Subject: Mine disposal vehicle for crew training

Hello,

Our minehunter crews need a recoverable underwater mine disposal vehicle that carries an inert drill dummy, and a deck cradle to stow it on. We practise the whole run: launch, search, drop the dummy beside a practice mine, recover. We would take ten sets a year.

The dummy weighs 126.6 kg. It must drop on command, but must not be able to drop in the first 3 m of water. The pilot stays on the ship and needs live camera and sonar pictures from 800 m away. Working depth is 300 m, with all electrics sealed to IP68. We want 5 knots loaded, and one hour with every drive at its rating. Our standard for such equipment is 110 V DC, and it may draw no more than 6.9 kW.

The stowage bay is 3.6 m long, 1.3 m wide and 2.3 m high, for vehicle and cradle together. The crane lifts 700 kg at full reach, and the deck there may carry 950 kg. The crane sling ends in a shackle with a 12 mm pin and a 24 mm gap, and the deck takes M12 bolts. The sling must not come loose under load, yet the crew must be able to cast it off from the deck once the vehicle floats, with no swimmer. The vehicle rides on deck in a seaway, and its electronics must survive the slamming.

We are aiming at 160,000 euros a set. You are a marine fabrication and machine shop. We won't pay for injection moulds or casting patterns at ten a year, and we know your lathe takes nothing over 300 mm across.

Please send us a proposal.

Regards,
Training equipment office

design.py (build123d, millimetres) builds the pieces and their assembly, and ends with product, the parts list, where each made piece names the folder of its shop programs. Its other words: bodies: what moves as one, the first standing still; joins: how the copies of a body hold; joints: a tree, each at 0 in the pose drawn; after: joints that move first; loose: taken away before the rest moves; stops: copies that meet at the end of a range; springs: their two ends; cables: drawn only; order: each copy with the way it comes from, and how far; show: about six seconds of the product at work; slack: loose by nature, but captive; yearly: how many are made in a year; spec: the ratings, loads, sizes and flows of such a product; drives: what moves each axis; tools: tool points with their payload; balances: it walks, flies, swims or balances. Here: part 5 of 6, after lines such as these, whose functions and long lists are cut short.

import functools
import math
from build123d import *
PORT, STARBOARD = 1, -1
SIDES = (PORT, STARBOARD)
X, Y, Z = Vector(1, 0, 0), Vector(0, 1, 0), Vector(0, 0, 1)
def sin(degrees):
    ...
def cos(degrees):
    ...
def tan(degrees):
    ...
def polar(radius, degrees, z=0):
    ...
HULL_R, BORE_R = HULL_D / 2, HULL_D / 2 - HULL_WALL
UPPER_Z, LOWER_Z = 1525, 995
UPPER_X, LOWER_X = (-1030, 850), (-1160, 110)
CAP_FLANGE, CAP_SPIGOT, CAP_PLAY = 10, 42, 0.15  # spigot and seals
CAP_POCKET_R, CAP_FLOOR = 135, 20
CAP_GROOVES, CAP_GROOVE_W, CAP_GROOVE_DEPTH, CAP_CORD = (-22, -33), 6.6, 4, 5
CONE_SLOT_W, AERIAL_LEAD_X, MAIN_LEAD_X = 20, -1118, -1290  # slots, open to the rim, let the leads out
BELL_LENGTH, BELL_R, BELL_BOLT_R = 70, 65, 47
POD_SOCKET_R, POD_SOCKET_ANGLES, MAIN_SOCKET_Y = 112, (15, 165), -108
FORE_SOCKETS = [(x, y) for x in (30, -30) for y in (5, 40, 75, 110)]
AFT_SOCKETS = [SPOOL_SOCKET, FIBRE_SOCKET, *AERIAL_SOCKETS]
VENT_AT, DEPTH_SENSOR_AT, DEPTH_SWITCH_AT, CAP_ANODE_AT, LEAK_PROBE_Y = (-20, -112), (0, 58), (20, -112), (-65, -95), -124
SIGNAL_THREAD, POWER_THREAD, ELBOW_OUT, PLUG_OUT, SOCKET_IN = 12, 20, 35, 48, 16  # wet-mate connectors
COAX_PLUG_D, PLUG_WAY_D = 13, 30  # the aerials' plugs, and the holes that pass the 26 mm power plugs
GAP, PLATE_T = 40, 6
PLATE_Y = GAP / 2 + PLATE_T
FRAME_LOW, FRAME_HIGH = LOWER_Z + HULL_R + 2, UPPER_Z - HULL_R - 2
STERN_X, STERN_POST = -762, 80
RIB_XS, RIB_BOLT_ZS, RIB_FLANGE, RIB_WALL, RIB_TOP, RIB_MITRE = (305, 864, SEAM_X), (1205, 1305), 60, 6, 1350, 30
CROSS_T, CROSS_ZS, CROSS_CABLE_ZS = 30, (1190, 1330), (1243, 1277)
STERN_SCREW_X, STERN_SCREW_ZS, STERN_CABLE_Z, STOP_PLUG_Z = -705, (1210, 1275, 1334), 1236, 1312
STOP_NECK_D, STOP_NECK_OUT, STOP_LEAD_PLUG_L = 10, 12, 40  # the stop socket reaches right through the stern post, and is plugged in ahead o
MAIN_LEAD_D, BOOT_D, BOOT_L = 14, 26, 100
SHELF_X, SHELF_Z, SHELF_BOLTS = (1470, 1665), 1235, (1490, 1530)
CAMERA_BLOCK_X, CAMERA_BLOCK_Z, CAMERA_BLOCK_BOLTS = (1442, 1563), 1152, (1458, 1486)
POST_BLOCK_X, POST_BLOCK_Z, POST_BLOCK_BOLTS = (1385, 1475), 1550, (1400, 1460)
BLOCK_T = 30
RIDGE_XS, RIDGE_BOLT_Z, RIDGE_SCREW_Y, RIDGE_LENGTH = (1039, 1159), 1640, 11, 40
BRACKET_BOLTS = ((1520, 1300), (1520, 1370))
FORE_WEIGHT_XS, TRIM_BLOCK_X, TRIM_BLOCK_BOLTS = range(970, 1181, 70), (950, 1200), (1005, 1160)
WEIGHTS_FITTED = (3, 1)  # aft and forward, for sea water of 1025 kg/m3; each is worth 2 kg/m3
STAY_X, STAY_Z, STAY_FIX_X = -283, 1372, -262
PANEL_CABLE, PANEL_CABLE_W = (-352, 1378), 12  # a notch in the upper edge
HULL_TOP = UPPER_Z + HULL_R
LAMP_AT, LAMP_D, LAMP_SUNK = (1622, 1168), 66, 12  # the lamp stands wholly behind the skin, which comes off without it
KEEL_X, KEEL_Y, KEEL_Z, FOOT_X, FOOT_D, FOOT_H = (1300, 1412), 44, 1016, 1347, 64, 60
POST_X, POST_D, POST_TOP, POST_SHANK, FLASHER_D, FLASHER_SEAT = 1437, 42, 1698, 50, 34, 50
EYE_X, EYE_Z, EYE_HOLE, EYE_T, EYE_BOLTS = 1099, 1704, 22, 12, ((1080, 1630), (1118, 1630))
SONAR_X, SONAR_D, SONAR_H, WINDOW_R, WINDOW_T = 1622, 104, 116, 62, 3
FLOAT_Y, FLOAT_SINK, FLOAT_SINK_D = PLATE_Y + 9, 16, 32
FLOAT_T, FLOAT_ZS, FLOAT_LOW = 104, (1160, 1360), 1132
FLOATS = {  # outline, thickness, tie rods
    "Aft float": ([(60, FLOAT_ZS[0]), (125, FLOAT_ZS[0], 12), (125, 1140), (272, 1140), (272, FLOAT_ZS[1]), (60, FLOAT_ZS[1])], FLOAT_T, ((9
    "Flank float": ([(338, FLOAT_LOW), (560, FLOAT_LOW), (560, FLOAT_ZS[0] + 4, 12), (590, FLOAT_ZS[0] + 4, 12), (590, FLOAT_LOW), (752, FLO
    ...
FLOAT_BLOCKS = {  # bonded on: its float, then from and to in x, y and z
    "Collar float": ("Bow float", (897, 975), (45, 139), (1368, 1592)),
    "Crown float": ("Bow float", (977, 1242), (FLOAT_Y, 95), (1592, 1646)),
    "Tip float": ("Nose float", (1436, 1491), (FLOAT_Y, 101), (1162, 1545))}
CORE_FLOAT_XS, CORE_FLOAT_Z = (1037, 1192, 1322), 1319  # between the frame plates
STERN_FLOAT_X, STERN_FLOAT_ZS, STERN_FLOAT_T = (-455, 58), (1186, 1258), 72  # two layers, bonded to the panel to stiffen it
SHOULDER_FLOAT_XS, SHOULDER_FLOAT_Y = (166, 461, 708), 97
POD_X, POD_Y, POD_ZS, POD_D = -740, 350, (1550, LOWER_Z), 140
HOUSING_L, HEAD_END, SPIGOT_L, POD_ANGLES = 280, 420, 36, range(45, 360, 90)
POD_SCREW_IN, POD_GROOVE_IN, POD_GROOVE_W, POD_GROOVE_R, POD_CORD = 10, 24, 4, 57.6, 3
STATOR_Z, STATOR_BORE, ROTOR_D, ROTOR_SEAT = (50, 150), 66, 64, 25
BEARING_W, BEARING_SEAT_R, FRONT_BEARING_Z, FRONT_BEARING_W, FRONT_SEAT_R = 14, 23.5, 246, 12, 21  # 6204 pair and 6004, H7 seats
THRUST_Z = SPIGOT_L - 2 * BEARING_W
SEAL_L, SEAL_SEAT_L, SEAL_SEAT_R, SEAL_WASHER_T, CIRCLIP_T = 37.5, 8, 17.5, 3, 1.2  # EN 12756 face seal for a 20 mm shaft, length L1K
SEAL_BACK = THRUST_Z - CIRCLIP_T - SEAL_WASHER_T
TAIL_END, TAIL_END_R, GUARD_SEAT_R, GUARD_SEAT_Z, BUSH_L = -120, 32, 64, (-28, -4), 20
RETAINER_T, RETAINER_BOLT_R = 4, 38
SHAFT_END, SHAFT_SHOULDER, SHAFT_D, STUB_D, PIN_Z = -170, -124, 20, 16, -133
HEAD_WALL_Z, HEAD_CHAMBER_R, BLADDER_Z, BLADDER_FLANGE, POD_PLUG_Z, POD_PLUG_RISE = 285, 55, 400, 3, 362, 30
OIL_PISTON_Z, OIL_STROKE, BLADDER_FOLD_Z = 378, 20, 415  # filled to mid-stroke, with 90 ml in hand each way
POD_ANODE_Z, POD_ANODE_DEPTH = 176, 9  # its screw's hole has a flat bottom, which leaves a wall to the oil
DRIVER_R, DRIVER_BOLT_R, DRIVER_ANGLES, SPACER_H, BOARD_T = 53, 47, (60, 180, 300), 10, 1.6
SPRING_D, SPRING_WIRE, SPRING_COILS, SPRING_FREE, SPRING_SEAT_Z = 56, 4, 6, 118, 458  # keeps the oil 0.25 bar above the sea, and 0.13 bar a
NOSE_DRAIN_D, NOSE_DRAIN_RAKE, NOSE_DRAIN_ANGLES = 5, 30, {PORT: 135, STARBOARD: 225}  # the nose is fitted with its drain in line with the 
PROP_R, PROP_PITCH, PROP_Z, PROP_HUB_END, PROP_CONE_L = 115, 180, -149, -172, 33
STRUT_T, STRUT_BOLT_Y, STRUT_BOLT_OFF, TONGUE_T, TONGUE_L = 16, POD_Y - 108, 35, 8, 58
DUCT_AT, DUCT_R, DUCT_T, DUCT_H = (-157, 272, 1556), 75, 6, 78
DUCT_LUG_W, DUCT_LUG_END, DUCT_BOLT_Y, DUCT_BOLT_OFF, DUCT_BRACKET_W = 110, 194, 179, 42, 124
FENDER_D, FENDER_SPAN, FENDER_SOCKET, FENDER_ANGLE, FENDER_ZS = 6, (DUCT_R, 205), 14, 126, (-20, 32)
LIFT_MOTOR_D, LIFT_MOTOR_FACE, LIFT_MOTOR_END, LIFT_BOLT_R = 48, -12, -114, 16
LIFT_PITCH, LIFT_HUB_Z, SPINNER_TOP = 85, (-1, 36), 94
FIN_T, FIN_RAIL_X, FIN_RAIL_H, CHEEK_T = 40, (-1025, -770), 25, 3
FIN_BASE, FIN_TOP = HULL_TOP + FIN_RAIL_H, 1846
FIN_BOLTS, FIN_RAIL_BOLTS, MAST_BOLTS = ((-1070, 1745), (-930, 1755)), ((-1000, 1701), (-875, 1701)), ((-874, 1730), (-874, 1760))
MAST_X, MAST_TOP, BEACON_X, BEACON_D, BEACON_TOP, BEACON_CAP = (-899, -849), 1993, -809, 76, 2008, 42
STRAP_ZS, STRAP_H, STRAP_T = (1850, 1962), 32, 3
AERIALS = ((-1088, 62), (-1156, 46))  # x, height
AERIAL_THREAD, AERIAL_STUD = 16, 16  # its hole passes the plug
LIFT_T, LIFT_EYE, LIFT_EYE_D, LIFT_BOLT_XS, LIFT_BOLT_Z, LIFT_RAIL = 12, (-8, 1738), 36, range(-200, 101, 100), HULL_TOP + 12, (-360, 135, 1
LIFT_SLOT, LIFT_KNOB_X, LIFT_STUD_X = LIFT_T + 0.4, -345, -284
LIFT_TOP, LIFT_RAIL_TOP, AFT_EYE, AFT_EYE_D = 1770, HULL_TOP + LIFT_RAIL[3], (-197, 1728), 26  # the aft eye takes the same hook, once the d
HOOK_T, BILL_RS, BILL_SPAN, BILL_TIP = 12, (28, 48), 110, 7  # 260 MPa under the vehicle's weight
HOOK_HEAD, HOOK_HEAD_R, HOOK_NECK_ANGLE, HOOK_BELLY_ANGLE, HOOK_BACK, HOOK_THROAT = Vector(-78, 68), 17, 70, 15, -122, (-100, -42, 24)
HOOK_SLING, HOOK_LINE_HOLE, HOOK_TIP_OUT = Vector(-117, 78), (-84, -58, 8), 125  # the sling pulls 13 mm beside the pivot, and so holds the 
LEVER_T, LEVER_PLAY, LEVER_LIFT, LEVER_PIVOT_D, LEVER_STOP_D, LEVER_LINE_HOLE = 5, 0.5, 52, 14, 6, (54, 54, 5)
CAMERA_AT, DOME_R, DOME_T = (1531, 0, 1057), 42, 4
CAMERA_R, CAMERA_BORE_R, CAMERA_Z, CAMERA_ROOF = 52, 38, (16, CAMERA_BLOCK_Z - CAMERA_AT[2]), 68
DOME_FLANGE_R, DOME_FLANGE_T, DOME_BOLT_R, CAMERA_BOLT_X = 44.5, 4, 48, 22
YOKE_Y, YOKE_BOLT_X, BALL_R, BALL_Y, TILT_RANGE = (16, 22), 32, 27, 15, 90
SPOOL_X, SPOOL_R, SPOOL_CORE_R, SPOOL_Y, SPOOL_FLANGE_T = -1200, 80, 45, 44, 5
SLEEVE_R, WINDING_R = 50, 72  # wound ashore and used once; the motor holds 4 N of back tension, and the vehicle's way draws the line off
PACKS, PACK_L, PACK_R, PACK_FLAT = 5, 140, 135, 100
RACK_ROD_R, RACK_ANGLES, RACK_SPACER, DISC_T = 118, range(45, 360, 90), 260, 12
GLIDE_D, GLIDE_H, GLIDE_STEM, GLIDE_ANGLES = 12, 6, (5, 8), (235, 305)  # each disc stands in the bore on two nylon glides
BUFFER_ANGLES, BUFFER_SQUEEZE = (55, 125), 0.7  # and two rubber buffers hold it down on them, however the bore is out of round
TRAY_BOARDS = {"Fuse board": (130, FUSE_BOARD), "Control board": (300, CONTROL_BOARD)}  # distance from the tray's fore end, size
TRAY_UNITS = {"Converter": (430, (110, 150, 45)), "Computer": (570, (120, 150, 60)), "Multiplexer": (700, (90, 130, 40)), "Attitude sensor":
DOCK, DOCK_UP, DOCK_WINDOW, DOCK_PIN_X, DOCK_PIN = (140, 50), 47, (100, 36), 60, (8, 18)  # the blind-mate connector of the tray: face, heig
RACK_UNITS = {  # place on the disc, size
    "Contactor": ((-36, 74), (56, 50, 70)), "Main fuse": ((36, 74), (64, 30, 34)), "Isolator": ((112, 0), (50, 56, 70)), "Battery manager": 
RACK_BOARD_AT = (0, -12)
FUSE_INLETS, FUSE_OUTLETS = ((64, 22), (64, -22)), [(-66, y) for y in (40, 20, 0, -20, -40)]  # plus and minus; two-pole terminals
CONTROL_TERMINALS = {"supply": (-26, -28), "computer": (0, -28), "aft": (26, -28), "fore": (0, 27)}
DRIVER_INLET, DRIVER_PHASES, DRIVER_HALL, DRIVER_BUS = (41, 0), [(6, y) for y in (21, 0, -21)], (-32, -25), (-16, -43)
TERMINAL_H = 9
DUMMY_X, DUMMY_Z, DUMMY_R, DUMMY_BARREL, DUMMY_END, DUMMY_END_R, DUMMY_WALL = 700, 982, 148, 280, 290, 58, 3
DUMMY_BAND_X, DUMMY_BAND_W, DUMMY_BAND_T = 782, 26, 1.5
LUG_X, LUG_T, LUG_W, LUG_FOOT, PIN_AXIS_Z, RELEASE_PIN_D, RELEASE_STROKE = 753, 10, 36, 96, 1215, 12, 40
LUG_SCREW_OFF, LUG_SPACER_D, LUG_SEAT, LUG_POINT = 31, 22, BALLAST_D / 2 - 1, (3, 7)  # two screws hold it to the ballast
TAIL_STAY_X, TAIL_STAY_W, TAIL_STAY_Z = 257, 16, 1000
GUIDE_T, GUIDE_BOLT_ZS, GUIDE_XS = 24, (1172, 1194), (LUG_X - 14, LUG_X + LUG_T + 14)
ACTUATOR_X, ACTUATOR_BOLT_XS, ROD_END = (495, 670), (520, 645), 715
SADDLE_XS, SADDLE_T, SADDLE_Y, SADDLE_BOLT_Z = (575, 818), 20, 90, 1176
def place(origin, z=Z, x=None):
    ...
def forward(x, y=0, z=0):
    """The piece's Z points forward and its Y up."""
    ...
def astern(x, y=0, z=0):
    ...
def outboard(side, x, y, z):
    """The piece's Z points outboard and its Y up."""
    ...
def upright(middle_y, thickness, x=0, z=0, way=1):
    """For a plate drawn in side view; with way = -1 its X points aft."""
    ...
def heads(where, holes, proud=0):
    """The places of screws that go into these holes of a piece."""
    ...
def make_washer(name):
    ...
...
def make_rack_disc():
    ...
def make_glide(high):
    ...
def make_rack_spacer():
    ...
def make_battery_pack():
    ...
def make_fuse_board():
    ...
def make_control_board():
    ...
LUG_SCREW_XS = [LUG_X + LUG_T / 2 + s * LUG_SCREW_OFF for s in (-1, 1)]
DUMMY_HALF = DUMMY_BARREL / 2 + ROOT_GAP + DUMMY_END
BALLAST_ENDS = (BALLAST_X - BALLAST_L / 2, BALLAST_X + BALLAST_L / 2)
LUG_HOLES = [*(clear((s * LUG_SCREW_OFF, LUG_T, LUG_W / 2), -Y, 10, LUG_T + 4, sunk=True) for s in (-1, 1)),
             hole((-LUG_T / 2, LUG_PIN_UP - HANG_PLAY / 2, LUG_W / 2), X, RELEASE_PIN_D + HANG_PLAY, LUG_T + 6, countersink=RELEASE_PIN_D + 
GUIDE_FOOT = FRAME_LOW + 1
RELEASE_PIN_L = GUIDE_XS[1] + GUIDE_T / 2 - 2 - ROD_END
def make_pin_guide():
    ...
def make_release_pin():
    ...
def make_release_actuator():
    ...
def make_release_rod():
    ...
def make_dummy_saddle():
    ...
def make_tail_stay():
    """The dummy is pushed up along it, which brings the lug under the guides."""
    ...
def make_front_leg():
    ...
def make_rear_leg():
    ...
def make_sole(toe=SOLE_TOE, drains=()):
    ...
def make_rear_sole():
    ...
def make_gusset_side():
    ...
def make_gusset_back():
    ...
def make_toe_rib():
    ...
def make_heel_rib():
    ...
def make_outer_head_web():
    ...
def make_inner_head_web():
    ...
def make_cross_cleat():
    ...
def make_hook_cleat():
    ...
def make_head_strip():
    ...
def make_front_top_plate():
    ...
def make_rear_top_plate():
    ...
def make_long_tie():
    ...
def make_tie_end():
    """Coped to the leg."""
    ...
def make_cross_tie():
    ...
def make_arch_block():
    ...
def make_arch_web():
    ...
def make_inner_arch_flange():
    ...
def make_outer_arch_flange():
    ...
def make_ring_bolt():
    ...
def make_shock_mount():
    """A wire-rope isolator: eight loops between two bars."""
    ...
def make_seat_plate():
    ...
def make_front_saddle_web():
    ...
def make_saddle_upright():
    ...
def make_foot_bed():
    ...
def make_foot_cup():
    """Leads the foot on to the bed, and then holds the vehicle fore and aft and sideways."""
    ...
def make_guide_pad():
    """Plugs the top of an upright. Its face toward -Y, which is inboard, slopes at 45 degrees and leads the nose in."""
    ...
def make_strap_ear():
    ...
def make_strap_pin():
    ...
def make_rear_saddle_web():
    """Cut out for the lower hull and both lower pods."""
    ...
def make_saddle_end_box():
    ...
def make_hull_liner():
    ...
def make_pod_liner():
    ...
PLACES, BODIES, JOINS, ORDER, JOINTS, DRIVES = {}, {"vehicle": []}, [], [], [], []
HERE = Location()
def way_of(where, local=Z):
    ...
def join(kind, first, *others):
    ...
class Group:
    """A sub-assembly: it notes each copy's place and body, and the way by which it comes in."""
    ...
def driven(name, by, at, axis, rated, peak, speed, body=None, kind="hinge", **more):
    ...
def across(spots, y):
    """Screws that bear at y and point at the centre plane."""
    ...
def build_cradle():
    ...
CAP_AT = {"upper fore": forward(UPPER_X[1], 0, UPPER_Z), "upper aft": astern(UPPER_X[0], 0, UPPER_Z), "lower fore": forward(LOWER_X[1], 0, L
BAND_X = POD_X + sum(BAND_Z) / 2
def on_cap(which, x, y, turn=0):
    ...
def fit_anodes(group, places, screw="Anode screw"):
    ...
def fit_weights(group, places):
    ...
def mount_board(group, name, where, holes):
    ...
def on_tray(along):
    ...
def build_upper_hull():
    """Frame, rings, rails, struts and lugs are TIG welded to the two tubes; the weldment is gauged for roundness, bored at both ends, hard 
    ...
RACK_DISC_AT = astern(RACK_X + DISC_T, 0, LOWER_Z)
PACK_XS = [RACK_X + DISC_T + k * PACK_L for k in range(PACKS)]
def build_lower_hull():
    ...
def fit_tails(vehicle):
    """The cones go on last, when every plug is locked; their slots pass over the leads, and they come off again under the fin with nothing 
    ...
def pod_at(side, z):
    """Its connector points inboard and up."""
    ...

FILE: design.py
def build_pod(side, z, name):
    """The motor is wired through the open head, before the nose goes on. Then 2.5 litres of oil are pumped in until they run clear from the bleed plug,
    and, with that shut, on until the piston stands at mid-stroke; the oil is no piece."""
    at, level, body = pod_at(side, z), forward(POD_X, side * POD_Y, z), name + " propeller"
    shaft_set, tail, head, pod = (Group(f"{name} {what}") for what in ("shaft", "tail", "head", "pod"))
    shaft = shaft_set.fit("Shaft", at, body=body)
    for k in (1, 0):
        shaft_set.fit_unit("Thrust bearing outer", "Thrust bearing inner", at * Pos(0, 0, THRUST_Z + k * BEARING_W), -X, body, 220)
        join("press", shaft, BODIES[body][-1])
    shaft_set.fit("Circlip", at * Pos(0, 0, THRUST_Z - CIRCLIP_T), -X, 200, body)
    shaft_set.fit("Seal washer", at * Pos(0, 0, SEAL_BACK), -X, 200, body)
    join("press", shaft, shaft_set.fit("Seal head", at, -X, 200, body))
    cone = tail.fit("Pod tail", at)
    tail.fit("Pod O-ring", at * Pos(0, 0, POD_GROOVE_IN), travel=30)
    join("press", cone, tail.fit("Shaft bush", at * Pos(0, 0, TAIL_END), -X, 40), tail.fit("Seal seat", at))
    tail.take(shaft_set, X, 220)
    tail.fit("Retainer", at * Pos(0, 0, SPIGOT_L), travel=240)
    tail.fit("Retainer screw", heads(at, RETAINER_HOLES, RETAINER_T), travel=240)
    rotor = tail.fit("Rotor", at, travel=220, body=body)
    join("press", shaft, rotor, tail.fit_unit("Front bearing outer", "Front bearing inner", at * Pos(0, 0, FRONT_BEARING_Z), X, body, 30)[1])
    head.fit("Pod head", at)
    head.fit("Pod O-ring", at * Pos(0, 0, HOUSING_L - POD_GROOVE_IN), -X, 30)
    mount_board(head, "Driver board", at * Pos(0, 0, HEAD_WALL_Z), [h["at"][:2] for h in DRIVER_HOLES])
    head.fit("Vent plug", at * place((SPOT_R, 0, BLEED_Z), X))
    head.fit("Fill valve", at * place((SPOT_R, 0, FILL_Z), X))
    head.fit("Power elbow", at * place((SPOT_R, 0, POD_PLUG_Z), X, -Z))
    housing, stator = pod.fit("Pod housing", at), pod.fit("Stator", at, -X, 220)
    join("press", housing, stator)
    pod.take(tail, -X, 280)
    pod.take(head, X, 60)
    pod.fit("Pod screw", heads(at, HOUSING_SCREWS), travel=30)
    pod.fit("Bladder", at)
    pod.fit("Oil piston", at * Pos(0, 0, OIL_PISTON_Z))
    pod.fit("Bladder spring", at * Pos(0, 0, SPRING_SEAT_Z - SPRING_FITTED))
    pod.fit("Pod nose", at * Rot(0, 0, NOSE_DRAIN_ANGLES[side] - NOSE_DRAIN_ANGLES[PORT]))
    pod.fit("Pod nose screw", heads(at, pod_screws(HEAD_END - POD_SCREW_IN)), travel=30)
    band = place((BAND_X, side * (POD_Y - BAND_REACH), z - BAND_STACK / 2), Z, side * Y)
    join("clamp", pod.fit("Pod band", band, -X, 520), housing)
    fit_anodes(pod, [at * place((SPOT_R, 0, POD_ANODE_Z), X)])
    pod.fit("Thrust washer", at * place((0, 0, SHAFT_SHOULDER), -Z), body=body)
    join("press", shaft, pod.fit("Drive pin", at * place((-18, 0, PIN_Z), X), travel=40, body=body))
    pod.fit("Guard", level, -X, 180)
    pod.fit("Guard screw", heads(level, GUARD_SCREWS), travel=30)
    pod.fit("Right propeller" if side == STARBOARD else "Left propeller", at, -X, body=body)
    pod.fit("Propeller cone", at * Pos(0, 0, PROP_HUB_END), -X, body=body)
    pod.screw("Propeller screw", [at * place((0, 0, PROP_HUB_END + PROP_CONE_IN[1][1]), -Z)], "M6 washer", body=body)
    pod.fit("Screen", level, -X)
    pod.fit("Screen screw", heads(level, SCREEN_SCREWS))
    driven(body, [stator, rotor], at.position, X, 8.3, 12, 9000)
    return pod, heads(band, BAND_HOLES[:2])


def duct_at(side):
    return Location((DUCT_AT[0], side * DUCT_AT[1], DUCT_AT[2]))


def build_lift_thruster(side, name):
    thruster, at, body = Group(name + " thruster"), duct_at(side), name + " lift propeller"
    motor = at * Rot(0, 0, 0 if side == PORT else 180)
    join("glue", thruster.fit(name.capitalize() + " duct", at), *thruster.fit("Fender", [at * place((0, 0, z), polar(1, side * FENDER_ANGLE)) for z in FENDER_ZS], travel=30))
    thruster.fit("Duct screw", [at * place(handed(Vector(h["at"]), side), -handed(Vector(h["along"]), side)) for h in DUCT_SCREWS], travel=30)
    unit = thruster.fit_unit("Lift motor", "Lift motor shaft", motor, -Z, body)
    thruster.fit("Lift motor screw", heads(motor, LIFT_MOTOR_HOLES, 6))
    thruster.fit("Lift propeller", motor, body=body)
    thruster.fit("Spinner", motor * Pos(0, 0, LIFT_HUB_Z[1]), body=body)
    thruster.fit("Spinner screw", motor * Pos(0, 0, LIFT_HUB_Z[1] + SPINNER_IN[1][1]), body=body)
    driven(body, unit, at.position, Z, 1.4, 2, 14400)
    return thruster


def build_camera():
    gimbal, unit, at, body = Group("gimbal"), Group("camera unit"), Location(CAMERA_AT), "camera"
    join("glue", gimbal.insert(gimbal.fit("Yoke", at), at, YOKE_HOLES),
         *(gimbal.fit_unit("Tilt bearing outer", "Tilt bearing inner", at * place((0, s * YOKE_Y[0], 0), s * Y), -s * Y, body, 10)[0] for s in SIDES))
    ball = gimbal.fit("Camera ball", at, -Z, 60, body)
    join("glue", ball, gimbal.fit("Camera", at, -Z, 60, body), gimbal.fit("Tilt pin", at * place((0, 6 - BALL_Y, 0), -Y), travel=30, body=body))
    motor = gimbal.step([gimbal.note("Tilt motor", at), gimbal.note("Tilt shaft", at * place((0, 0, 0), Y, X), body)], Y, 40)
    gimbal.fit("Tilt motor screw", heads(at, YOKE_HOLES, 2), travel=30)
    unit.fit("Camera housing", at)
    unit.take(gimbal, -Z, 80)
    unit.fit("Yoke screw", heads(at, YOKE_SCREWS, YOKE_TOP_T))
    unit.fit("Dome O-ring", at * Pos(0, 0, (DOME_TOP + CAMERA_Z[0]) / 2), -Z)
    unit.fit("Dome", at, -Z)
    unit.fit("Dome ring", at, -Z)
    unit.fit("Dome screw", heads(at, DOME_RING_HOLES))
    unit.fit("Signal connector", at * Pos(0, 0, CAMERA_Z[1]))
    unit.fit("Camera block", forward(CAMERA_BLOCK_X[0], 0, CAMERA_BLOCK_Z + BLOCK_T / 2), Z)
    unit.fit("Camera screw", [at * Pos(s * CAMERA_BOLT_X, 0, CAMERA_Z[1] + BLOCK_T) for s in (-1, 1)])
    driven("camera tilt", motor, CAMERA_AT, Y, 0.25, 0.3, 30, body, range=[-TILT_RANGE, TILT_RANGE])
    return unit


SONAR_AT = Location((SONAR_X, 0, SHELF_Z + BLOCK_T))


def build_frame():
    """It is built up on the starboard plate."""
    frame = Group("frame")
    plate = frame.fit("Frame plate", upright(PLATE_T / 2 - PLATE_Y, PLATE_T), Y)
    join("glue", plate, *frame.fit("Core float", [outboard(PORT, x, -GAP / 2, CORE_FLOAT_Z) for x in CORE_FLOAT_XS]))
    stern = Location((STERN_X + STERN_POST / 2, 0, FRAME_LOW))
    join("press", frame.fit("Stern post", stern, Y), frame.fit("Cable boot", astern(STERN_X, 0, STERN_CABLE_Z), travel=40))
    frame.fit("Stop plug", astern(STERN_X, 0, STOP_PLUG_Z), travel=110)
    frame.fit("Stop lead plug", forward(STERN_X + STERN_POST, 0, STOP_PLUG_Z), travel=30)
    frame.fit("Cross frame", [Location((x, 0, CROSS_ZS[0])) for x in RIB_XS[::2]], Y)
    frame.fit("Frame spacer", [outboard(PORT, x, -GAP / 2, z) for x, z in (*((RIB_XS[1], z) for z in RIB_BOLT_ZS), *BRACKET_BOLTS, *FLOAT_RODS)])
    frame.fit("Sonar shelf", forward(SHELF_X[0], 0, SHELF_Z + BLOCK_T / 2), Y)
    frame.fit("Trim block", forward(TRIM_BLOCK_X[0], 0, FRAME_LOW + BLOCK_T / 2), Y)
    frame.take(build_camera(), Y, 150)
    post, foot = Group("post"), Location((POST_X, 0, POST_BLOCK_Z + BLOCK_T))
    post.fit("Post block", forward(POST_BLOCK_X[0], 0, POST_BLOCK_Z + BLOCK_T / 2))
    post.fit("Nose post", foot)
    post.fit("Post screw", heads(foot, POST_HOLES[:1], BLOCK_T))
    post.fit("Flasher", foot * Pos(0, 0, POST_L - FLASHER_SEAT))
    post.fit("Flasher screw", heads(foot, POST_HOLES[1:], 4))
    frame.take(post, Y, 100)
    for at in (Location((x, 0, RIDGE_BOLT_Z)) for x in RIDGE_XS):
        frame.insert(frame.fit("Ridge block", at, Y), at, ridge_holes())
    frame.fit("Eye spacer", across(EYE_BOLTS, -EYE_T / 2), Y)
    frame.fit("Forward eye", upright(0, EYE_T, EYE_X, EYE_Z), Y)
    frame.fit("Eye spacer", across(EYE_BOLTS, EYE_T / 2))
    join("glue", frame.fit("Keel boss", HERE, -Z), frame.fit("Foot bush", heads(HERE, KEEL_HOLES)[0], travel=40))
    frame.fit("Dummy saddle", [forward(x - SADDLE_T / 2, 0, DUMMY_Z) for x in SADDLE_XS], -Z)
    frame.fit("Tail stay", forward(TAIL_STAY_X - SADDLE_T / 2, 0, DUMMY_Z), -Z)
    frame.fit("Pin guide", [Location((x, 0, GUIDE_FOOT)) for x in GUIDE_XS], Y)
    release, at = Group("release"), forward(ACTUATOR_X[0], 0, PIN_AXIS_Z)
    unit = release.fit_unit("Release actuator", "Release rod", at, X, "release pin")
    release.fit("Release pin", forward(ROD_END, 0, PIN_AXIS_Z), body="release pin")
    frame.take(release, -X, 0, path=[[-RELEASE_PIN_L, 0, 0], [0, 100, 0]])
    driven("release", unit, (ROD_END, 0, PIN_AXIS_Z), -X, 1000, 1500, 10, "release pin", "slide", range=[0, RELEASE_STROKE])
    frame.fit("Frame plate", upright(PLATE_Y - PLATE_T / 2, PLATE_T), Y)
    frame.bolt("Frame bolt", "Frame nut", across(FRAME_BOLTS[len(RAIL_BOLT_SPOTS):], PLATE_Y), 2 * PLATE_Y)
    for s in SIDES:
        frame.fit("Actuator screw", across([(x, PIN_AXIS_Z) for x in ACTUATOR_BOLT_XS], s * PLATE_Y))
        frame.fit("Rib", [place((x + s * RIB_FLANGE / 2, s * (PLATE_Y + RIB_DEPTH / 2), FRAME_LOW), Z, s * Y) for x in RIB_XS], s * Y)
    frame.bolt("Rib bolt", "Frame nut", across(RIB_BOLTS, PLATE_Y + RIB_WALL), 2 * (PLATE_Y + RIB_WALL))
    frame.fit("Rubber foot", Location((FOOT_X, 0, KEEL_Z)), -Z)
    sonar = Group("sonar")
    sonar.fit("Sonar", SONAR_AT)
    sonar.fit("Sonar window", SONAR_AT, travel=150)
    sonar.fit("Window screw", heads(SONAR_AT, WINDOW_HOLES))
    frame.take(sonar, X, 150)
    frame.fit("Sonar screw", heads(SONAR_AT, SONAR_HOLES[:2], BLOCK_T), travel=42)
    for s, name in zip(SIDES, ("Port", "Starboard")):
        bracket = frame.insert(frame.fit(name + " nose bracket", HERE, s * Y), HERE, bracket_holes(s))
        join("glue", bracket, frame.fit("Lamp bush", heads(HERE, [lamp_hole(s)])[0], travel=60))
    frame.bolt("Bracket bolt", "Frame nut", across(BRACKET_BOLTS, PLATE_Y + BRACKET_T), 2 * (PLATE_Y + BRACKET_T), "M8 washer")
    return frame


def fit_deck_gear(vehicle):
    join("glue", vehicle.fit("Fin", upright(0, FIN_T), Z), *vehicle.fit("Aerial bush", heads(upright(0, FIN_T), FIN_HOLES), travel=30))
    mast = Location((sum(MAST_X) / 2, 0, FIN_BASE))
    vehicle.fit("Mast post", mast)
    for s in SIDES:
        vehicle.fit("Fin cheek", upright(s * (FIN_T + CHEEK_T) / 2, CHEEK_T), s * Y)
    vehicle.bolt("Fin bolt", "Fin nut", across([*FIN_BOLTS, *FIN_RAIL_BOLTS, *MAST_BOLTS], -FIN_T / 2 - CHEEK_T), FIN_T + 2 * CHEEK_T)
    join("glue", *vehicle.step([vehicle.note("Beacon", Location((BEACON_X, 0, FIN_BASE))), vehicle.note("Beacon head", Location((BEACON_X, 0, BEACON_TOP)))], Z, 320))  # potted by its maker
    for z in STRAP_ZS:
        vehicle.fit("Beacon strap", Location((BEACON_X, 0, z)), travel=220)
        vehicle.fit("Strap screw", heads(Location((BEACON_X, 0, z)), [STRAP_HOLE]))
    for name, (x, _) in zip(("Long aerial", "Short aerial"), AERIALS):
        vehicle.fit(name, Location((x, 0, FIN_TOP)))
    vehicle.fit("Lifting plate", upright(0, LIFT_T), Z)
    vehicle.bolt("Lift bolt", "Lift nut", across([(x, LIFT_BOLT_Z) for x in LIFT_BOLT_XS], -LIFT_GRIP / 2), LIFT_GRIP)
    vehicle.fit("Lift knob", across([(LIFT_KNOB_X, LIFT_BOLT_Z)], -LIFT_GRIP / 2), travel=60)
    vehicle.fit("Lift rail screw", [Location((LIFT_STUD_X, s * (LIFT_SLOT + LIFT_RAIL[2]) / 2, LIFT_RAIL_TOP)) for s in SIDES], travel=30)


HOOK_AT = forward(LIFT_EYE[0], 0, LIFT_TOP)


def fit_hook(vehicle):
    """The bill is rolled into the eye, and the lever is then put on."""
    hook, lever = Group("hook", "hook"), Group("lever", "hook lever")
    hook.fit("Lifting hook", HOOK_AT * Pos(0, 0, -HOOK_T / 2))
    hook.fit("Hook handle", HOOK_AT * place((HOOK_BACK, 0, 0), -X), travel=30)
    vehicle.take(hook, (Z - Y).normalized(), 100, turn={"at": list(HOOK_AT.position), "axis": [-1, 0, 0], "angle": HOOK_TIP_OUT})
    cheeks = lever.fit("Hook lever", [HOOK_AT * Pos(0, 0, z) for z in (-LEVER_OUT, LEVER_OUT - LEVER_T)], Z)
    join("weld", lever.fit("Lever bush", HOOK_AT * Pos(HOOK_SLING - Z * LEVER_OUT), travel=40), *cheeks)
    join("weld", lever.fit("Lever stop", HOOK_AT * Pos(LEVER_STOP_AT - Z * (LEVER_OUT + 0.5)), travel=40), *cheeks)
    vehicle.take(lever, Z, 100)
    vehicle.fit("Latch spring", HOOK_AT, -X, 40, "hook")
    vehicle.fit("Hook pin", HOOK_AT * Pos(HOOK_HEAD), -X, 60, "hook")
    vehicle.screw("Lever bolt", [HOOK_AT * Pos(HOOK_HEAD + Z * HOOK_PIN_END)], "M10 washer", 80, "hook")
    vehicle.fit("Lever nut", HOOK_AT * place(HOOK_HEAD + Z * HOOK_PIN_OUT[0][1], -Z), travel=30, body="hook")


def fit_floats(vehicle):
    """It always dives with its load, 3 kg light and trimmed level by the weights. The drop ends the run: 79 kg lighter, it rises nose first to be picked up."""
    blocks = {}
    for name, (_, thickness, spots) in FLOATS.items():
        rod_name = "Float rod" if thickness == FLOAT_T else "Nose float rod"
        seat = FLOAT_Y + thickness - FLOAT_SINK
        vehicle.fit(rod_name, across(spots, seat + 11), travel=300)
        for s in SIDES:
            vehicle.fit("Float spacer", across(spots, s * PLATE_Y), travel=130)
            blocks[name, s] = vehicle.fit(name, upright(s * (FLOAT_Y + thickness / 2), thickness), s * Y, 160)
            vehicle.screw("Frame nut", across(spots, s * seat), "Float washer", 60)
    for s in SIDES:
        for x, under in zip(SHOULDER_FLOAT_XS, ("Aft float", "Flank float", "Flank float")):
            join("glue", blocks[under, s], vehicle.fit("Shoulder float", place((x, s * SHOULDER_FLOAT_Y, FLOAT_ZS[1]), Z, s * Y), s * Y))
        for name, (on, xs, ys, zs) in FLOAT_BLOCKS.items():
            join("glue", blocks[on, s], vehicle.fit(name, Location((sum(xs) / 2, s * sum(ys) / 2, zs[0])), s * Y, 160))


def lamp_at(side):
    at, axis = skin_spot(*LAMP_AT)
    return place(handed(at, side), handed(axis, side))


def fit_skin(vehicle, side, name):
    vehicle.insert(vehicle.fit(name + " stay", HERE, side * Y), HERE, stay_holes(side))
    vehicle.screw("Stay screw", across([(STAY_FIX_X, STAY_FIX_Z)], side * (PLATE_Y + 8)), "M6 washer")
    vehicle.fit(name + " fairing", HERE, side * Y, 200)
    skin = Group(name.lower() + " panel")
    join("glue", skin.fit(name + " panel", HERE),
         *(skin.fit("Stern float", place((0, 0, z + STERN_FLOAT_T * (side < 0)), side * Z, X), -side * Y, 150) for z in STERN_FLOAT_ZS))
    vehicle.take(skin, side * Y, 150)
    fairing, panel = fairing_holes(side), panel_holes(side)
    vehicle.screw("Panel screw", heads(HERE, [*fairing["seam"], *panel["screws"]]), "Panel washer", 30)
    vehicle.screw("Stern screw", heads(HERE, panel["stern"][::2]), "Panel washer", 30)
    vehicle.screw("Stern bolt", heads(HERE, panel["stern"][1:2]), "Float washer", 30)
    vehicle.screw("Skin screw", heads(HERE, panel["stay"]), "Stay washer", 30)
    vehicle.screw("Ridge screw", heads(HERE, fairing["ridge"]), "Stay washer", 30)
    vehicle.fit("Nose screw", heads(HERE, fairing["nose"]), travel=30)

def build_dummy():
    """Sheet ends, a barrel, a solid steel weight and foam: nothing else is in it. It hangs by the weight."""
    dummy = Group("dummy", "dummy")
    ends = [forward(DUMMY_X - DUMMY_HALF, 0, DUMMY_Z), astern(DUMMY_X + DUMMY_HALF, 0, DUMMY_Z)]
    ballast = dummy.fit("Dummy ballast", forward(BALLAST_ENDS[0], 0, DUMMY_Z))
    join("weld", ballast, *(dummy.fit(name, end * Pos(0, 0, DUMMY_WALL), -way_of(end)) for name, end in zip(("Aft stub", "Fore stub"), ends)))
    barrel = dummy.fit("Dummy barrel", forward(DUMMY_X - DUMMY_BARREL / 2, 0, DUMMY_Z), travel=600)
    for end in ends:
        join("weld", barrel, dummy.fit("Dummy end", end, -way_of(end), 300))
        dummy.fit("Ballast bolt", end * place((0, 0, 0), -Z))
    dummy.fit("Lug spacer", [Location((x, 0, DUMMY_Z + LUG_SEAT)) for x in LUG_SCREW_XS])
    foot = upright(0, LUG_W, LUG_X + LUG_T / 2, DUMMY_Z + DUMMY_R)
    lug = dummy.fit("Dummy lug", foot, Z)
    dummy.fit("Lug screw", heads(foot, LUG_HOLES[:2]), travel=120)
    dummy.steps.append({"put": [dummy.note("Dummy filling", ends[0])], "in_place": "poured"})
    join("clamp", dummy.fit("Dummy band", forward(DUMMY_BAND_X, 0, DUMMY_Z), travel=400), barrel, lug)
    return dummy


PODS = {f"{level} {hand}": (side, z) for level, z in zip(("upper", "lower"), POD_ZS) for hand, side in (("port", PORT), ("starboard", STARBOARD))}


def build_vehicle():
    vehicle = Group("vehicle")
    vehicle.take(build_frame(), Z, 100)
    vehicle.take(build_lower_hull(), -Z, 200)
    vehicle.take(build_upper_hull(), Z, 400)
    vehicle.bolt("Frame bolt", "Frame nut", across(RAIL_BOLT_SPOTS, PLATE_Y), 2 * PLATE_Y)
    fit_anodes(vehicle, [at for s in SIDES for at in across(RAIL_ANODES, s * PLATE_Y)], "Rail anode screw")
    for side, name in zip(SIDES, ("port", "starboard")):  # before floats and skin, while their leads can be laid through the frame's windows and plugged in
        vehicle.fit("Lamp", lamp_at(side))
        vehicle.take(build_lift_thruster(side, name), side * Y, 300)
        grip = STRUT_T + 0.3 + 2 * CLEVIS_T
        vehicle.bolt("Duct bolt", "Fin nut", [Location((DUCT_AT[0] + s * DUCT_BOLT_OFF, side * DUCT_BOLT_Y, POD_ZS[0] + grip / 2)) for s in (-1, 1)], grip, "M6 washer")
    fit_floats(vehicle)
    for side, name in zip(SIDES, ("Port", "Starboard")):
        fit_skin(vehicle, side, name)
    for name, (side, z) in PODS.items():
        pod, bolts = build_pod(side, z, name)
        vehicle.take(pod, side * Y, 150)
        vehicle.bolt("Band bolt", "Band nut", bolts, BAND_STACK)
    fit_deck_gear(vehicle)
    fit_tails(vehicle)
    fit_hook(vehicle)
    fit_weights(vehicle, [place((x, 0, FRAME_LOW), -Z) for x in FORE_WEIGHT_XS[::-1][:WEIGHTS_FITTED[1]]])
    vehicle.take(build_dummy(), -Z, 200, aside={copy: [-RELEASE_STROKE, 0, 0] for copy in BODIES["release pin"]})
    return vehicle


DECK = build_cradle()
DECK.take(build_vehicle(), Z, 400)
ORDER.extend(DECK.steps)
join("rests", "Rubber foot-1", "Foot cup-1")


def cable(d, *corners, finish="black rubber", on="vehicle", last=None, bend=None):
    """Straight runs joined by bends, of just over three diameters' radius if none is given."""
    points = [Vector(c) for c in corners]
    ways = [(b - a).normalized() for a, b in zip(points, points[1:])]
    through = [(points[0], ways[0])]
    for point, before, after in zip(points[1:], ways, ways[1:]):
        lead = max((bend or 3.2 * d) * tan(before.get_angle(after) / 2), d)
        through += [(point - before * lead, before), (point + after * lead, after)]
    through.append((points[-1], ways[-1]))
    return {"d": d, "finish": finish, "through": [[last if last and k == len(through) - 1 else on, [round(v, 2) for v in p], [round(v, 4) for v in way]] for k, (p, way) in enumerate(through)]}


def spot(where, *local):
    return (where * Pos(*local)).position


def pod_cables(side, z):
    """From the hull's aft cap to the pod, and in the pod to the driver and the motor."""
    at, axis, face = pod_at(side, z), *((UPPER_Z, UPPER_X[0]) if z == POD_ZS[0] else (LOWER_Z, LOWER_X[0]))
    out, x, top = Vector(0, side * cos(POD_SOCKET_ANGLES[0]), sin(POD_SOCKET_ANGLES[0])), face - CAP_FLANGE - ELBOW_OUT, HEAD_WALL_Z + SPACER_H + BOARD_T + TERMINAL_H
    plug = spot(at, SPOT_R + ELBOW_OUT, 0, POD_PLUG_Z - ELBOW_OUT)
    yield cable(12, Vector(x, 0, axis) + out * (POD_SOCKET_R + ELBOW_OUT), Vector(x, 0, axis) + out * 204, Vector(-760, 0, axis) + out * 204, plug - X * 150, plug)
    for y, finish in ((3.6, "red plastic"), (-3.6, "black plastic")):
        yield cable(3, *(spot(at, *p) for p in ((SPOT_R - SOCKET_IN, y, POD_PLUG_Z), (DRIVER_INLET[0], y, POD_PLUG_Z), (DRIVER_INLET[0], y, top))), finish=finish)
    yield cable(2, *(spot(at, *p) for p in ((SPOT_R - SOCKET_IN, 0, POD_PLUG_Z - 4), (41, 0, POD_PLUG_Z - 4), (41, 0, 345), (*DRIVER_BUS, 345), (*DRIVER_BUS, top))), finish="grey plastic")
    for (x, y), hole_at in zip((*DRIVER_PHASES, DRIVER_HALL), ((-36, 3), (-33, 0), (-36, -3), (-39, 0))):
        yield cable(3, *(spot(at, *p) for p in ((x, y, top), (x, y, top + 14), (*hole_at, top + 14), (*hole_at, HEAD_START - 10), (hole_at[0] - 5, hole_at[1], STATOR_Z[1] + 14))), finish="blue plastic")


def frame_cables():
    """Power runs low between the frame plates, and signals run above it. They are tied to the frame every 300 mm, and the ties are not drawn."""
    low, high = CROSS_CABLE_ZS
    cap = UPPER_X[1] + CAP_FLANGE
    yield cable(MAIN_LEAD_D, (LOWER_X[0] - CAP_FLANGE - PLUG_OUT, 0, LOWER_Z), (MAIN_LEAD_X, 0, LOWER_Z), (MAIN_LEAD_X, 0, 1150), (-1190, 0, 1178), (-967, 0, STERN_CABLE_Z), (STERN_X + 130, 0, STERN_CABLE_Z),
                (-500, 0, low), (cap + ELBOW_OUT, 0, low), (cap + ELBOW_OUT, 0, UPPER_Z + MAIN_SOCKET_Y - ELBOW_OUT))

    def from_cap(k, out, y, z):
        x, up = FORE_SOCKETS[k]
        return [(cap + PLUG_OUT, x, UPPER_Z + up), (cap + out, x, UPPER_Z + up), (cap + out, y, z + 60), (cap + out, y, z)]

    for k, s in ((0, PORT), (4, STARBOARD)):
        x, z = PANEL_CABLE
        motor = Vector(DUCT_AT[0], s * DUCT_AT[1], DUCT_AT[2] + LIFT_MOTOR_END)
        way = from_cap(k, 78, s * 14, high - 3)
        yield cable(7, *way, (700, s * 14, high - 3), (420, s * 4, high - 3), (x, s * 4, high - 3), (x, s * 38, high + 17), (x, s * 38, z - 37), (x, s * 120, z + 27), motor + Vector(-20, -s * 20, -58), motor - Z * 22, motor)
        neck = spot(lamp_at(s), 0, 0, -LAMP_BACK - LAMP_STUD)
        yield cable(4, *from_cap(k + 3, 108, s * 14, 1440), (1400, s * 14, 1440), (1400, s * 14, 1212), (neck.X - 40, s * 14, 1212), neck - way_of(lamp_at(s)) * 12, neck)
    yield cable(5, *from_cap(1, 88, 0, high + 6), (-560, 0, high + 6), (-610, 0, STOP_PLUG_Z), (STERN_X + STERN_POST + STOP_LEAD_PLUG_L, 0, STOP_PLUG_Z))
    yield cable(5, *from_cap(5, 88, -14, high + 12), (ACTUATOR_X[1] - 15, -14, high + 12), (ACTUATOR_X[1] - 15, -14, PIN_AXIS_Z + 19))
    yield cable(7, *from_cap(2, 98, 4, 1455), (SONAR_X, 4, 1455), (SONAR_X, 4, SHELF_Z + BLOCK_T + SONAR_H + 26))
    yield cable(6, *from_cap(6, 98, -4, 1425), (1420, -4, 1425), (1420, 0, 1226), (CAMERA_AT[0], 0, 1226), (CAMERA_AT[0], 0, CAMERA_BLOCK_Z + PLUG_OUT))
    at, roof = Location(CAMERA_AT), CAMERA_Z[1] - SOCKET_IN
    for s, finish in zip(SIDES, ("red plastic", "black plastic")):
        round_the_arm = ((2 * s, 2, roof), (2 * s, 2, 57), (18 * s, YOKE_Y[0] - 6, 57), (18 * s, YOKE_Y[1] + 6, 57), (2 * s, YOKE_Y[1] + 6, 57), (2 * s, YOKE_Y[1] + 6, 46))
        yield cable(1.5, *(spot(at, *p) for p in round_the_arm), finish=finish)
    yield cable(2, *(spot(at, *p) for p in ((0, -2, roof), (0, -2, 56), (-26, -9, 52), (-26, 9, 44), (0, 0, 42), (0, 0, 6))), finish="grey plastic", last="camera")


def tail_cables():
    plugs = [spot(on_cap("upper aft", x, y), 0, 0, PLUG_OUT) for x, y in AFT_SOCKETS]
    for plug, s, end in zip(plugs, SIDES, (SPOOL_MOTOR_END, SPOOL_JOINT_END)):
        yield cable(5, (SPOOL_X, s * end, UPPER_Z), (SPOOL_X, s * 142, UPPER_Z), (plug.X - 50, s * 100, plug.Z), plug - X * 22, plug)
    for plug, (x, _), s in zip(plugs[2:], AERIALS, SIDES):
        yield cable(4, (x, 0, FIN_TOP - AERIAL_STUD), (x, 0, FIN_TOP - 60), (AERIAL_LEAD_X, s * 4, HULL_TOP + 20), (AERIAL_LEAD_X, s * 4, HULL_TOP - 20), (AERIAL_LEAD_X, plug.Y, plug.Z), plug)
    core = SPOOL_X - SPOOL_CORE_R + 3
    yield cable(1, (core, FIBRE_WAY_Z, UPPER_Z + FIBRE_BEND_R + 1), (core, FIBRE_WAY_Z, UPPER_Z), (SPOOL_X, FIBRE_WAY_Z, UPPER_Z), (SPOOL_X, FIBRE_PLUG_END, UPPER_Z),
                finish="yellow plastic", on="spool", bend=FIBRE_BEND_R)
    yield cable(1, (SPOOL_X, 0, UPPER_Z + WINDING_R), (UPPER_CONE_X + 20, 0, UPPER_Z), (UPPER_CONE_X - BELL_LENGTH, 0, UPPER_Z), finish="yellow plastic")


def arch(d, start, end, rise, way=Z, **more):
    """A lead between two terminals that face the same way."""
    start, end = Vector(start), Vector(end)
    top = max(start.dot(way), end.dot(way)) + rise
    return cable(d, start, start + way * (top - start.dot(way)), end + way * (top - end.dot(way)), end, **more)


def battery_cables():
    def on_disc(x, y, high):
        return spot(RACK_DISC_AT, x, y, DISC_T + high)

    def on_board(x, y):
        return on_disc(RACK_BOARD_AT[0] + x, RACK_BOARD_AT[1] + y, SPACER_H + BOARD_T + TERMINAL_H)

    def on_unit(name, dx, dy=0):
        (x, y), size = RACK_UNITS[name]
        return on_disc(x + dx, y + dy, size[2])

    red, black, grey = (dict(finish=colour + " plastic") for colour in ("red", "black", "grey"))
    z, floor = LOWER_Z + PACK_FLAT + TERMINAL[1] / 2, RACK_SPACER + CAP_FLANGE + CAP_FLOOR - SOCKET_IN
    for x in PACK_XS[1:]:
        yield cable(8, (x - TERMINAL_IN + TERMINAL[2] / 2, 0, z), (x + TERMINAL_IN - TERMINAL[2] / 2, 0, z), **red)
    plus, fuse, minus = Vector(PACK_XS[-1] + PACK_L - TERMINAL_IN, -TERMINAL[0] / 2, z), on_unit("Main fuse", 22, -8), on_board(*FUSE_INLETS[1])
    yield cable(8, plus, plus - Y * 30, on_disc(42, 118, -60), on_disc(42, 118, 70), fuse - X * 36, fuse, **red)
    yield cable(8, (PACK_XS[0] + TERMINAL_IN - TERMINAL[2] / 2, 0, z), on_disc(0, z - LOWER_Z, 150), on_unit("Isolator", -12, -8) - X * 80, on_unit("Isolator", -12, -8), **black)
    yield arch(8, on_unit("Main fuse", -18), on_unit("Isolator", 12, 16), 60, -X, **red)
    yield arch(8, on_unit("Isolator", -12, 16), on_unit("Contactor", -16, 12), 30, -X, **red)
    yield arch(8, on_unit("Isolator", 12, -16), minus, 30, -X, **black)
    yield arch(3, on_unit("Isolator", 0, 20), on_unit("Main fuse", 6, -8), 14, -X, **red)
    yield arch(3, on_unit("Battery manager", 46, 18), on_unit("Isolator", 2, -22), 14, -X, **grey)
    yield arch(4, on_unit("Battery manager", 30, 18), on_unit("Main fuse", -8, -8), 45, -X, **red)
    yield arch(4, on_unit("Battery manager", 38, 18), on_unit("Isolator", -20, -2), 45, -X, **black)
    yield cable(7, on_unit("Battery manager", -40), on_unit("Battery manager", -40) - X * 90, on_disc(*CHARGE_AT, 225), on_disc(*CHARGE_AT, floor))
    yield cable(3, on_unit("Battery manager", 10, 18), on_unit("Battery manager", 10, 18) - X * 80, on_disc(5, -7, 220), on_disc(5, -7, floor), **grey)
    yield cable(2, on_unit("Battery manager", 0, -18), on_disc(0, -118, 120), on_disc(0, -136, 180), on_disc(0, -136, RACK_SPACER - PROBE_L), **grey)
    for k, x in enumerate(PACK_XS):
        y, end = 18 + 3 * k, on_unit("Battery manager", -10 - 3 * k, 18)
        yield cable(2, (x + PACK_L / 2, y, LOWER_Z + PACK_FLAT), (x + PACK_L / 2, y, z), on_disc(-y, z - LOWER_Z, 125), end - X * 85, end, **grey)
    yield arch(8, on_unit("Contactor", 16, -12), on_board(*FUSE_INLETS[0]), 55, -X, **red)
    yield cable(8, on_unit("Contactor", 4, -12), on_disc(-32, 62, 130), on_disc(0, 4.5, 220), on_disc(0, 4.5, floor), **red)
    yield cable(8, minus + Z * 9, on_disc(64, -25, 110), on_disc(0, -4.5, 220), on_disc(0, -4.5, floor), finish="black plastic")
    yield cable(3, on_unit("Contactor", -18, -16), on_disc(-54, 58, 120), on_disc(-7, 0, 220), on_disc(-7, 0, floor), finish="grey plastic")
    yield cable(3, on_unit("Main fuse", 0, 8), on_disc(36, 82, 120), on_disc(7, 0, 220), on_disc(7, 0, floor), **red)
    for outlet, h in zip(FUSE_OUTLETS[::4], POD_SOCKETS):
        x, y = h["at"][:2]
        yield cable(9, on_board(*outlet), on_board(*outlet) - X * 150, on_disc(x, y, 225), on_disc(x, y, floor))
        yield arch(2, on_disc(math.copysign(7, x), 3, floor), on_disc(x - math.copysign(7, x), y, floor), 34, X, finish="grey plastic")


def tray_cables():
    """The leads that go forward end in the dock's plug, and are tied down to the tray. Those from its socket lie in the empty fore bay, where nothing slides."""
    def on_board(name, x, y):
        return spot(on_tray(TRAY_BOARDS[name][0]), x, y, SPACER_H + BOARD_T + TERMINAL_H)

    def on_unit(name, x, y):
        return spot(on_tray(TRAY_UNITS[name][0]), x, y, TRAY_UNITS[name][1][2])

    def to_cap(d, start, which, x, y, lane, **more):
        """Up from a terminal, along the hull in the lane (y, z), and into a socket."""
        end, way = spot(on_cap(which, x, y), 0, 0, -SOCKET_IN), way_of(CAP_AT[which])
        return cable(d, start, (start.X, start.Y, lane[1]), (start.X + way.X * (abs(end.X - start.X) - 90) / 4, *lane), (end.X - way.X * 110, *lane), end - way * 40, end, **more)

    def by_dock(d, start, x, y, contact, **more):
        """Along the tray to the contact (y, z) of the dock's plug, and on from its socket to the fore cap."""
        lane, end = (contact[0], UPPER_Z + DOCK_UP + contact[1]), socket_end(x, y)
        yield cable(d, start, (start.X, start.Y, lane[1]), ((start.X + DOCK_XS[0]) / 2, *lane), (DOCK_XS[0], *lane), **more)
        yield cable(d, (DOCK_XS[1], *lane), (end.X - 300, *lane), end - X * 60, end, **more)

    def socket_end(x, y):
        return spot(on_cap("upper fore", x, y), 0, 0, -SOCKET_IN)

    grey, red, stop = dict(finish="grey plastic"), dict(finish="red plastic"), FORE_SOCKETS[1]
    fore, aft = (on_board("Control board", *CONTROL_TERMINALS[end]) for end in ("fore", "aft"))
    for (x, y), finish in zip(FUSE_INLETS, ("red plastic", "black plastic")):
        yield from by_dock(8, on_board("Fuse board", x, y), math.copysign(4.5, y), MAIN_SOCKET_Y, (y, -11), finish=finish)
    yield arch(3, socket_end(0, MAIN_SOCKET_Y + 7), socket_end(stop[0], stop[1] - 3.5), 30, -X, **grey)
    yield from by_dock(3, on_unit("Converter", 35, 28), 6, MAIN_SOCKET_Y + 6, (10, 0), **red)
    yield from by_dock(3, fore + X * 4 - Y * 3, 0, MAIN_SOCKET_Y - 7, (0, -11), **grey)
    for h, s in zip(POD_SOCKETS[::-1], SIDES):
        yield to_cap(2, aft + Y * s * 2, "upper aft", h["at"][0], h["at"][1] + 7, (s * 60, 1600), **grey)
    for (x, y), s in zip(FORE_SOCKETS[2::4], SIDES):
        yield from by_dock(3, on_unit("Multiplexer", -25, s * 50), x, y + 3.5, (s * 42, 12), **grey)
    for k, h, s in zip((0, 4), POD_SOCKETS[::-1], SIDES):
        yield to_cap(9, on_board("Fuse board", *FUSE_OUTLETS[k]), "upper aft", *h["at"][:2], (s * 70, 1590))
    for k, plug, s in zip((1, 3), FORE_SOCKETS[::4], SIDES):
        yield from by_dock(6, on_board("Fuse board", *FUSE_OUTLETS[k]), *plug, (s * 36, 0))
    yield arch(3, on_board("Fuse board", *FUSE_OUTLETS[2]), on_unit("Converter", 35, 0), 45, finish="black plastic")
    yield arch(4, on_unit("Converter", 35, -28), on_board("Control board", *CONTROL_TERMINALS["supply"]), 16, **grey)
    yield arch(4, on_unit("Converter", -35, 10), on_unit("Computer", 40, 10), 16, **grey)
    yield arch(4, on_unit("Converter", -35, 30), on_unit("Multiplexer", 25, 30), 40, **grey)
    yield arch(4, on_unit("Computer", 40, -40), on_board("Control board", *CONTROL_TERMINALS["computer"]), 18, **grey)
    yield arch(4, on_unit("Computer", -40, 0), on_unit("Multiplexer", 25, 0), 16, **grey)
    yield arch(4, on_unit("Computer", -40, -15), on_unit("Attitude sensor", 0, -15), 16, **grey)
    for k, (x, y) in enumerate(FORE_SOCKETS):
        yield from by_dock(4 if k % 4 else 2, fore + X * (3 * k - 12), x, y + (0 if k % 4 else 4.5), (math.copysign(4 + 8 * (k % 4), x), 12), **grey)
    sources = [aft - X * 5, on_unit("Multiplexer", 25, -30), on_unit("Computer", -40, 40), on_unit("Computer", -40, -45), aft + X * 5]
    for start, plug, y in zip(sources, (*AFT_SOCKETS, DEPTH_SENSOR_AT), (40, -40, 16, -16, 0)):
        yield to_cap(4, start, "upper aft", *plug, (y, 1608), **grey)
    switch, probe = spot(on_cap("upper aft", *DEPTH_SWITCH_AT), 0, 0, -SOCKET_IN), spot(CAP_AT["upper aft"], 0, -136, -CAP_FLOOR - PROBE_L)
    for k, end in enumerate(end + Y * s * 2 for end in (switch, probe) for s in SIDES):
        start, y = aft + X * (1 + 2.5 * k), -106 - 3 * k
        yield cable(2, start, (start.X, start.Y, 1530), (start.X, y, 1530), (start.X - 80, y, 1455), (end.X + 130, y / 2, 1420), end + X * 40, end, **grey)


def copies(name, piece):
    return [where * piece for where in PLACES[name]]


if __name__ == "__main__":
    assembly = Compound(children=[
        *copies("Sole", make_sole()),  # Sole
        *copies("Rear sole", make_rear_sole()),  # Rear sole
        *copies("Front leg", make_front_leg()),  # Front leg
        *copies("Gusset back", make_gusset_back()),  # Gusset back
        *copies("Gusset side", make_gusset_side()),  # Gusset side
        *copies("Heel rib", make_heel_rib()),  # Heel rib
        *copies("Toe rib", make_toe_rib()),  # Toe rib
        *copies("Rear leg", make_rear_leg()),  # Rear leg
        *copies("Head strip", make_head_strip()),  # Head strip
        *copies("Outer head web", make_outer_head_web()),  # Outer head web
        *copies("Inner head web", make_inner_head_web()),  # Inner head web
        *copies("Cross cleat", make_cross_cleat()),  # Cross cleat
        *copies("Hook cleat", make_hook_cleat()),  # Hook cleat
        *copies("Tie end", make_tie_end()),  # Tie end
        *copies("Long tie", make_long_tie()),  # Long tie
        *copies("Arch block", make_arch_block()),  # Arch block
        *copies("Cross tie", make_cross_tie()),  # Cross tie
        *copies("Arch web", make_arch_web()),  # Arch web
        *copies("Inner arch flange", make_inner_arch_flange()),  # Inner arch flange
        *copies("Outer arch flange", make_outer_arch_flange()),  # Outer arch flange
        *copies("Front top plate", make_front_top_plate()),  # Front top plate
        *copies("Rear top plate", make_rear_top_plate()),  # Rear top plate
        *copies("Ring bolt", make_ring_bolt()),  # Ring bolt
        *copies("Shock mount", make_shock_mount()),  # Shock mount
        *copies("Front saddle web", make_front_saddle_web()),  # Front saddle web
        *copies("Foot bed", make_foot_bed()),  # Foot bed
        *copies("Foot cup", make_foot_cup()),  # Foot cup
        *copies("Saddle upright", make_saddle_upright()),  # Saddle upright
        *copies("Seat plate", make_seat_plate()),  # Seat plate
        *copies("Strap ear", make_strap_ear()),  # Strap ear
        *copies("Strap pin", make_strap_pin()),  # Strap pin
        *copies("Guide pad", make_guide_pad()),  # Guide pad
        *copies("Rear saddle web", make_rear_saddle_web()),  # Rear saddle web
        *copies("Saddle end box", make_saddle_end_box()),  # Saddle end box
        *copies("Hull liner", make_hull_liner()),  # Hull liner
        *copies("Pod liner", make_pod_liner()),  # Pod liner
        *copies("Frame plate", make_frame_plate()),  # Frame plate
        *copies("Core float", make_core_float()),  # Core float
        *copies("Stern post", make_stern_post()),  # Stern post
        *copies("Cross frame", make_cross_frame()),  # Cross frame
        *copies("Frame spacer", make_frame_spacer()),  # Frame spacer
        *copies("Sonar shelf", make_sonar_shelf()),  # Sonar shelf
        *copies("Trim block", make_trim_block()),  # Trim block
        *copies("Yoke", make_yoke()),  # Yoke
        *copies("M2 insert", make_insert(2)),  # M2 insert
        *copies("Tilt bearing outer", make_bearing_ring(684, inner=False)),  # Tilt bearing outer
        *copies("Tilt bearing inner", make_bearing_ring(684, inner=True)),  # Tilt bearing inner
        *copies("Camera ball", make_camera_ball()),  # Camera ball
        *copies("Camera", make_camera()),  # Camera
        *copies("Tilt motor", make_tilt_motor()),  # Tilt motor
        *copies("Tilt shaft", make_tilt_shaft()),  # Tilt shaft
        *copies("Camera housing", make_camera_housing()),  # Camera housing
        *copies("Dome O-ring", make_o_ring(2 * DOME_LAND_R, DOME_CORD)),  # Dome O-ring
        *copies("Dome", make_dome()),  # Dome
        *copies("Dome ring", make_dome_ring()),  # Dome ring
        *copies("Signal connector", make_connector(SIGNAL_THREAD)),  # Signal connector
        *copies("Camera block", make_camera_block()),  # Camera block
        *copies("Post block", make_post_block()),  # Post block
        *copies("Nose post", make_nose_post()),  # Nose post
        *copies("Flasher", make_flasher()),  # Flasher
        *copies("Ridge block", make_ridge_block()),  # Ridge block
        *copies("M5 insert", make_insert(5)),  # M5 insert
        *copies("Eye spacer", make_eye_spacer()),  # Eye spacer
        *copies("Forward eye", make_forward_eye()),  # Forward eye
        *copies("Keel boss", make_keel_boss()),  # Keel boss
        *copies("Foot bush", make_bush("Foot bush")),  # Foot bush
        *copies("Dummy saddle", make_dummy_saddle()),  # Dummy saddle
        *copies("Tail stay", make_tail_stay()),  # Tail stay
        *copies("Pin guide", make_pin_guide()),  # Pin guide
        *copies("Release actuator", make_release_actuator()),  # Release actuator
        *copies("Release rod", make_release_rod()),  # Release rod
        *copies("Release pin", make_release_pin()),  # Release pin
        *copies("Panel washer", make_washer("Panel washer")),  # Panel washer
        *copies("Rib", make_rib()),  # Rib
        *copies("Stop plug", make_stop_plug()),  # Stop plug
        *copies("Stop lead plug", make_stop_lead_plug()),  # Stop lead plug
        *copies("Cable boot", make_cable_boot()),  # Cable boot
        *copies("Rubber foot", make_rubber_foot()),  # Rubber foot
        *copies("Sonar", make_sonar()),  # Sonar
        *copies("Sonar window", make_sonar_window()),  # Sonar window
        *copies("Port nose bracket", make_port_nose_bracket()),  # Port nose bracket
        *copies("Lamp bush", make_bush("Lamp bush")),  # Lamp bush
        *copies("M4 insert", make_insert(4)),  # M4 insert
        *copies("Starboard nose bracket", make_starboard_nose_bracket()),  # Starboard nose bracket
        *copies("M8 washer", make_washer("M8 washer")),  # M8 washer
        *copies("Lower tube", make_lower_tube()),  # Lower tube
        *copies("Hull ring", make_hull_ring()),  # Hull ring
        *copies("Rail", make_rail()),  # Rail
        *copies("Lower strut", make_lower_strut()),  # Lower strut
        *copies("Lower aft cap", make_lower_aft_cap()),  # Lower aft cap
        *copies("Cap O-ring", make_o_ring(2 * (BORE_R - CAP_GROOVE_DEPTH), CAP_CORD)),  # Cap O-ring
        *copies("Power elbow", make_connector(POWER_THREAD, elbow=True)),  # Power elbow
        *copies("Relief valve", make_relief_valve()),  # Relief valve
        *copies("Leak probe", make_leak_probe()),  # Leak probe
        *copies("Charge socket", make_charge_socket()),  # Charge socket
        *copies("Burst disc", make_burst_disc()),  # Burst disc
        *copies("Trim weight", make_trim_weight()),  # Trim weight
        *copies("Power connector", make_connector(POWER_THREAD)),  # Power connector
        *copies("Rack spacer", make_rack_spacer()),  # Rack spacer
        *copies("Rack disc", make_rack_disc()),  # Rack disc
        *copies("Glide", make_glide(GLIDE_H)),  # Glide
        *copies("Rack buffer", make_glide(GLIDE_H + BUFFER_SQUEEZE)),  # Rack buffer
        *copies("Contactor", make_unit(RACK_UNITS["Contactor"][1])),  # Contactor
        *copies("Main fuse", make_unit(RACK_UNITS["Main fuse"][1])),  # Main fuse
        *copies("Isolator", make_unit(RACK_UNITS["Isolator"][1])),  # Isolator
        *copies("Battery manager", make_unit(RACK_UNITS["Battery manager"][1])),  # Battery manager
        *copies("Board spacer", make_board_spacer()),  # Board spacer
        *copies("Fuse board", make_fuse_board()),  # Fuse board
        *copies("Battery pack", make_battery_pack()),  # Battery pack
        *copies("Lower fore cap", make_lower_fore_cap()),  # Lower fore cap
        *copies("Hull nose", make_hull_nose()),  # Hull nose
        *copies("M6 washer", make_washer("M6 washer")),  # M6 washer
        *copies("Lower tail cone", make_lower_tail_cone()),  # Lower tail cone
        *copies("Tail float", make_tail_float()),  # Tail float
        *copies("Disc float", make_disc_float()),  # Disc float
        *copies("Upper tube", make_upper_tube()),  # Upper tube
        *copies("Duct lug", make_duct_lug()),  # Duct lug
        *copies("Fin rail", make_fin_rail()),  # Fin rail
        *copies("Port lift rail", make_port_lift_rail()),  # Port lift rail
        *copies("Starboard lift rail", make_starboard_lift_rail()),  # Starboard lift rail
        *copies("Hull eye", make_hull_eye()),  # Hull eye
        *copies("Hull frame", make_hull_frame()),  # Hull frame
        *copies("Upper strut", make_upper_strut()),  # Upper strut
        *copies("Upper fore cap", make_upper_fore_cap()),  # Upper fore cap
        *copies("Upper aft cap", make_upper_aft_cap()),  # Upper aft cap
        *copies("Depth sensor", make_depth_sensor()),  # Depth sensor
        *copies("Depth switch", make_depth_sensor()),  # Depth switch
        *copies("Fibre connector", make_connector(SIGNAL_THREAD)),  # Fibre connector
        *copies("Aerial connector", make_connector(SIGNAL_THREAD, plug_d=COAX_PLUG_D)),  # Aerial connector
        *copies("Tray", make_tray()),  # Tray
        *copies("Tray rail", make_tray_rail()),  # Tray rail
        *copies("Tray disc", make_tray_disc()),  # Tray disc
        *copies("Dock plate", make_dock_plate()),  # Dock plate
        *copies("Dock plug", make_dock_half(pins=True)),  # Dock plug
        *copies("Dock socket", make_dock_half(pins=False)),  # Dock socket
        *copies("Converter", make_unit(TRAY_UNITS["Converter"][1])),  # Converter
        *copies("Computer", make_unit(TRAY_UNITS["Computer"][1])),  # Computer
        *copies("Multiplexer", make_unit(TRAY_UNITS["Multiplexer"][1])),  # Multiplexer
        *copies("Attitude sensor", make_unit(TRAY_UNITS["Attitude sensor"][1])),  # Attitude sensor

        *copies("Control board", make_control_board()),  # Control board
        *copies("Spool drum", make_spool_drum()),  # Spool drum
        *copies("Fibre plug", make_fibre_plug()),  # Fibre plug
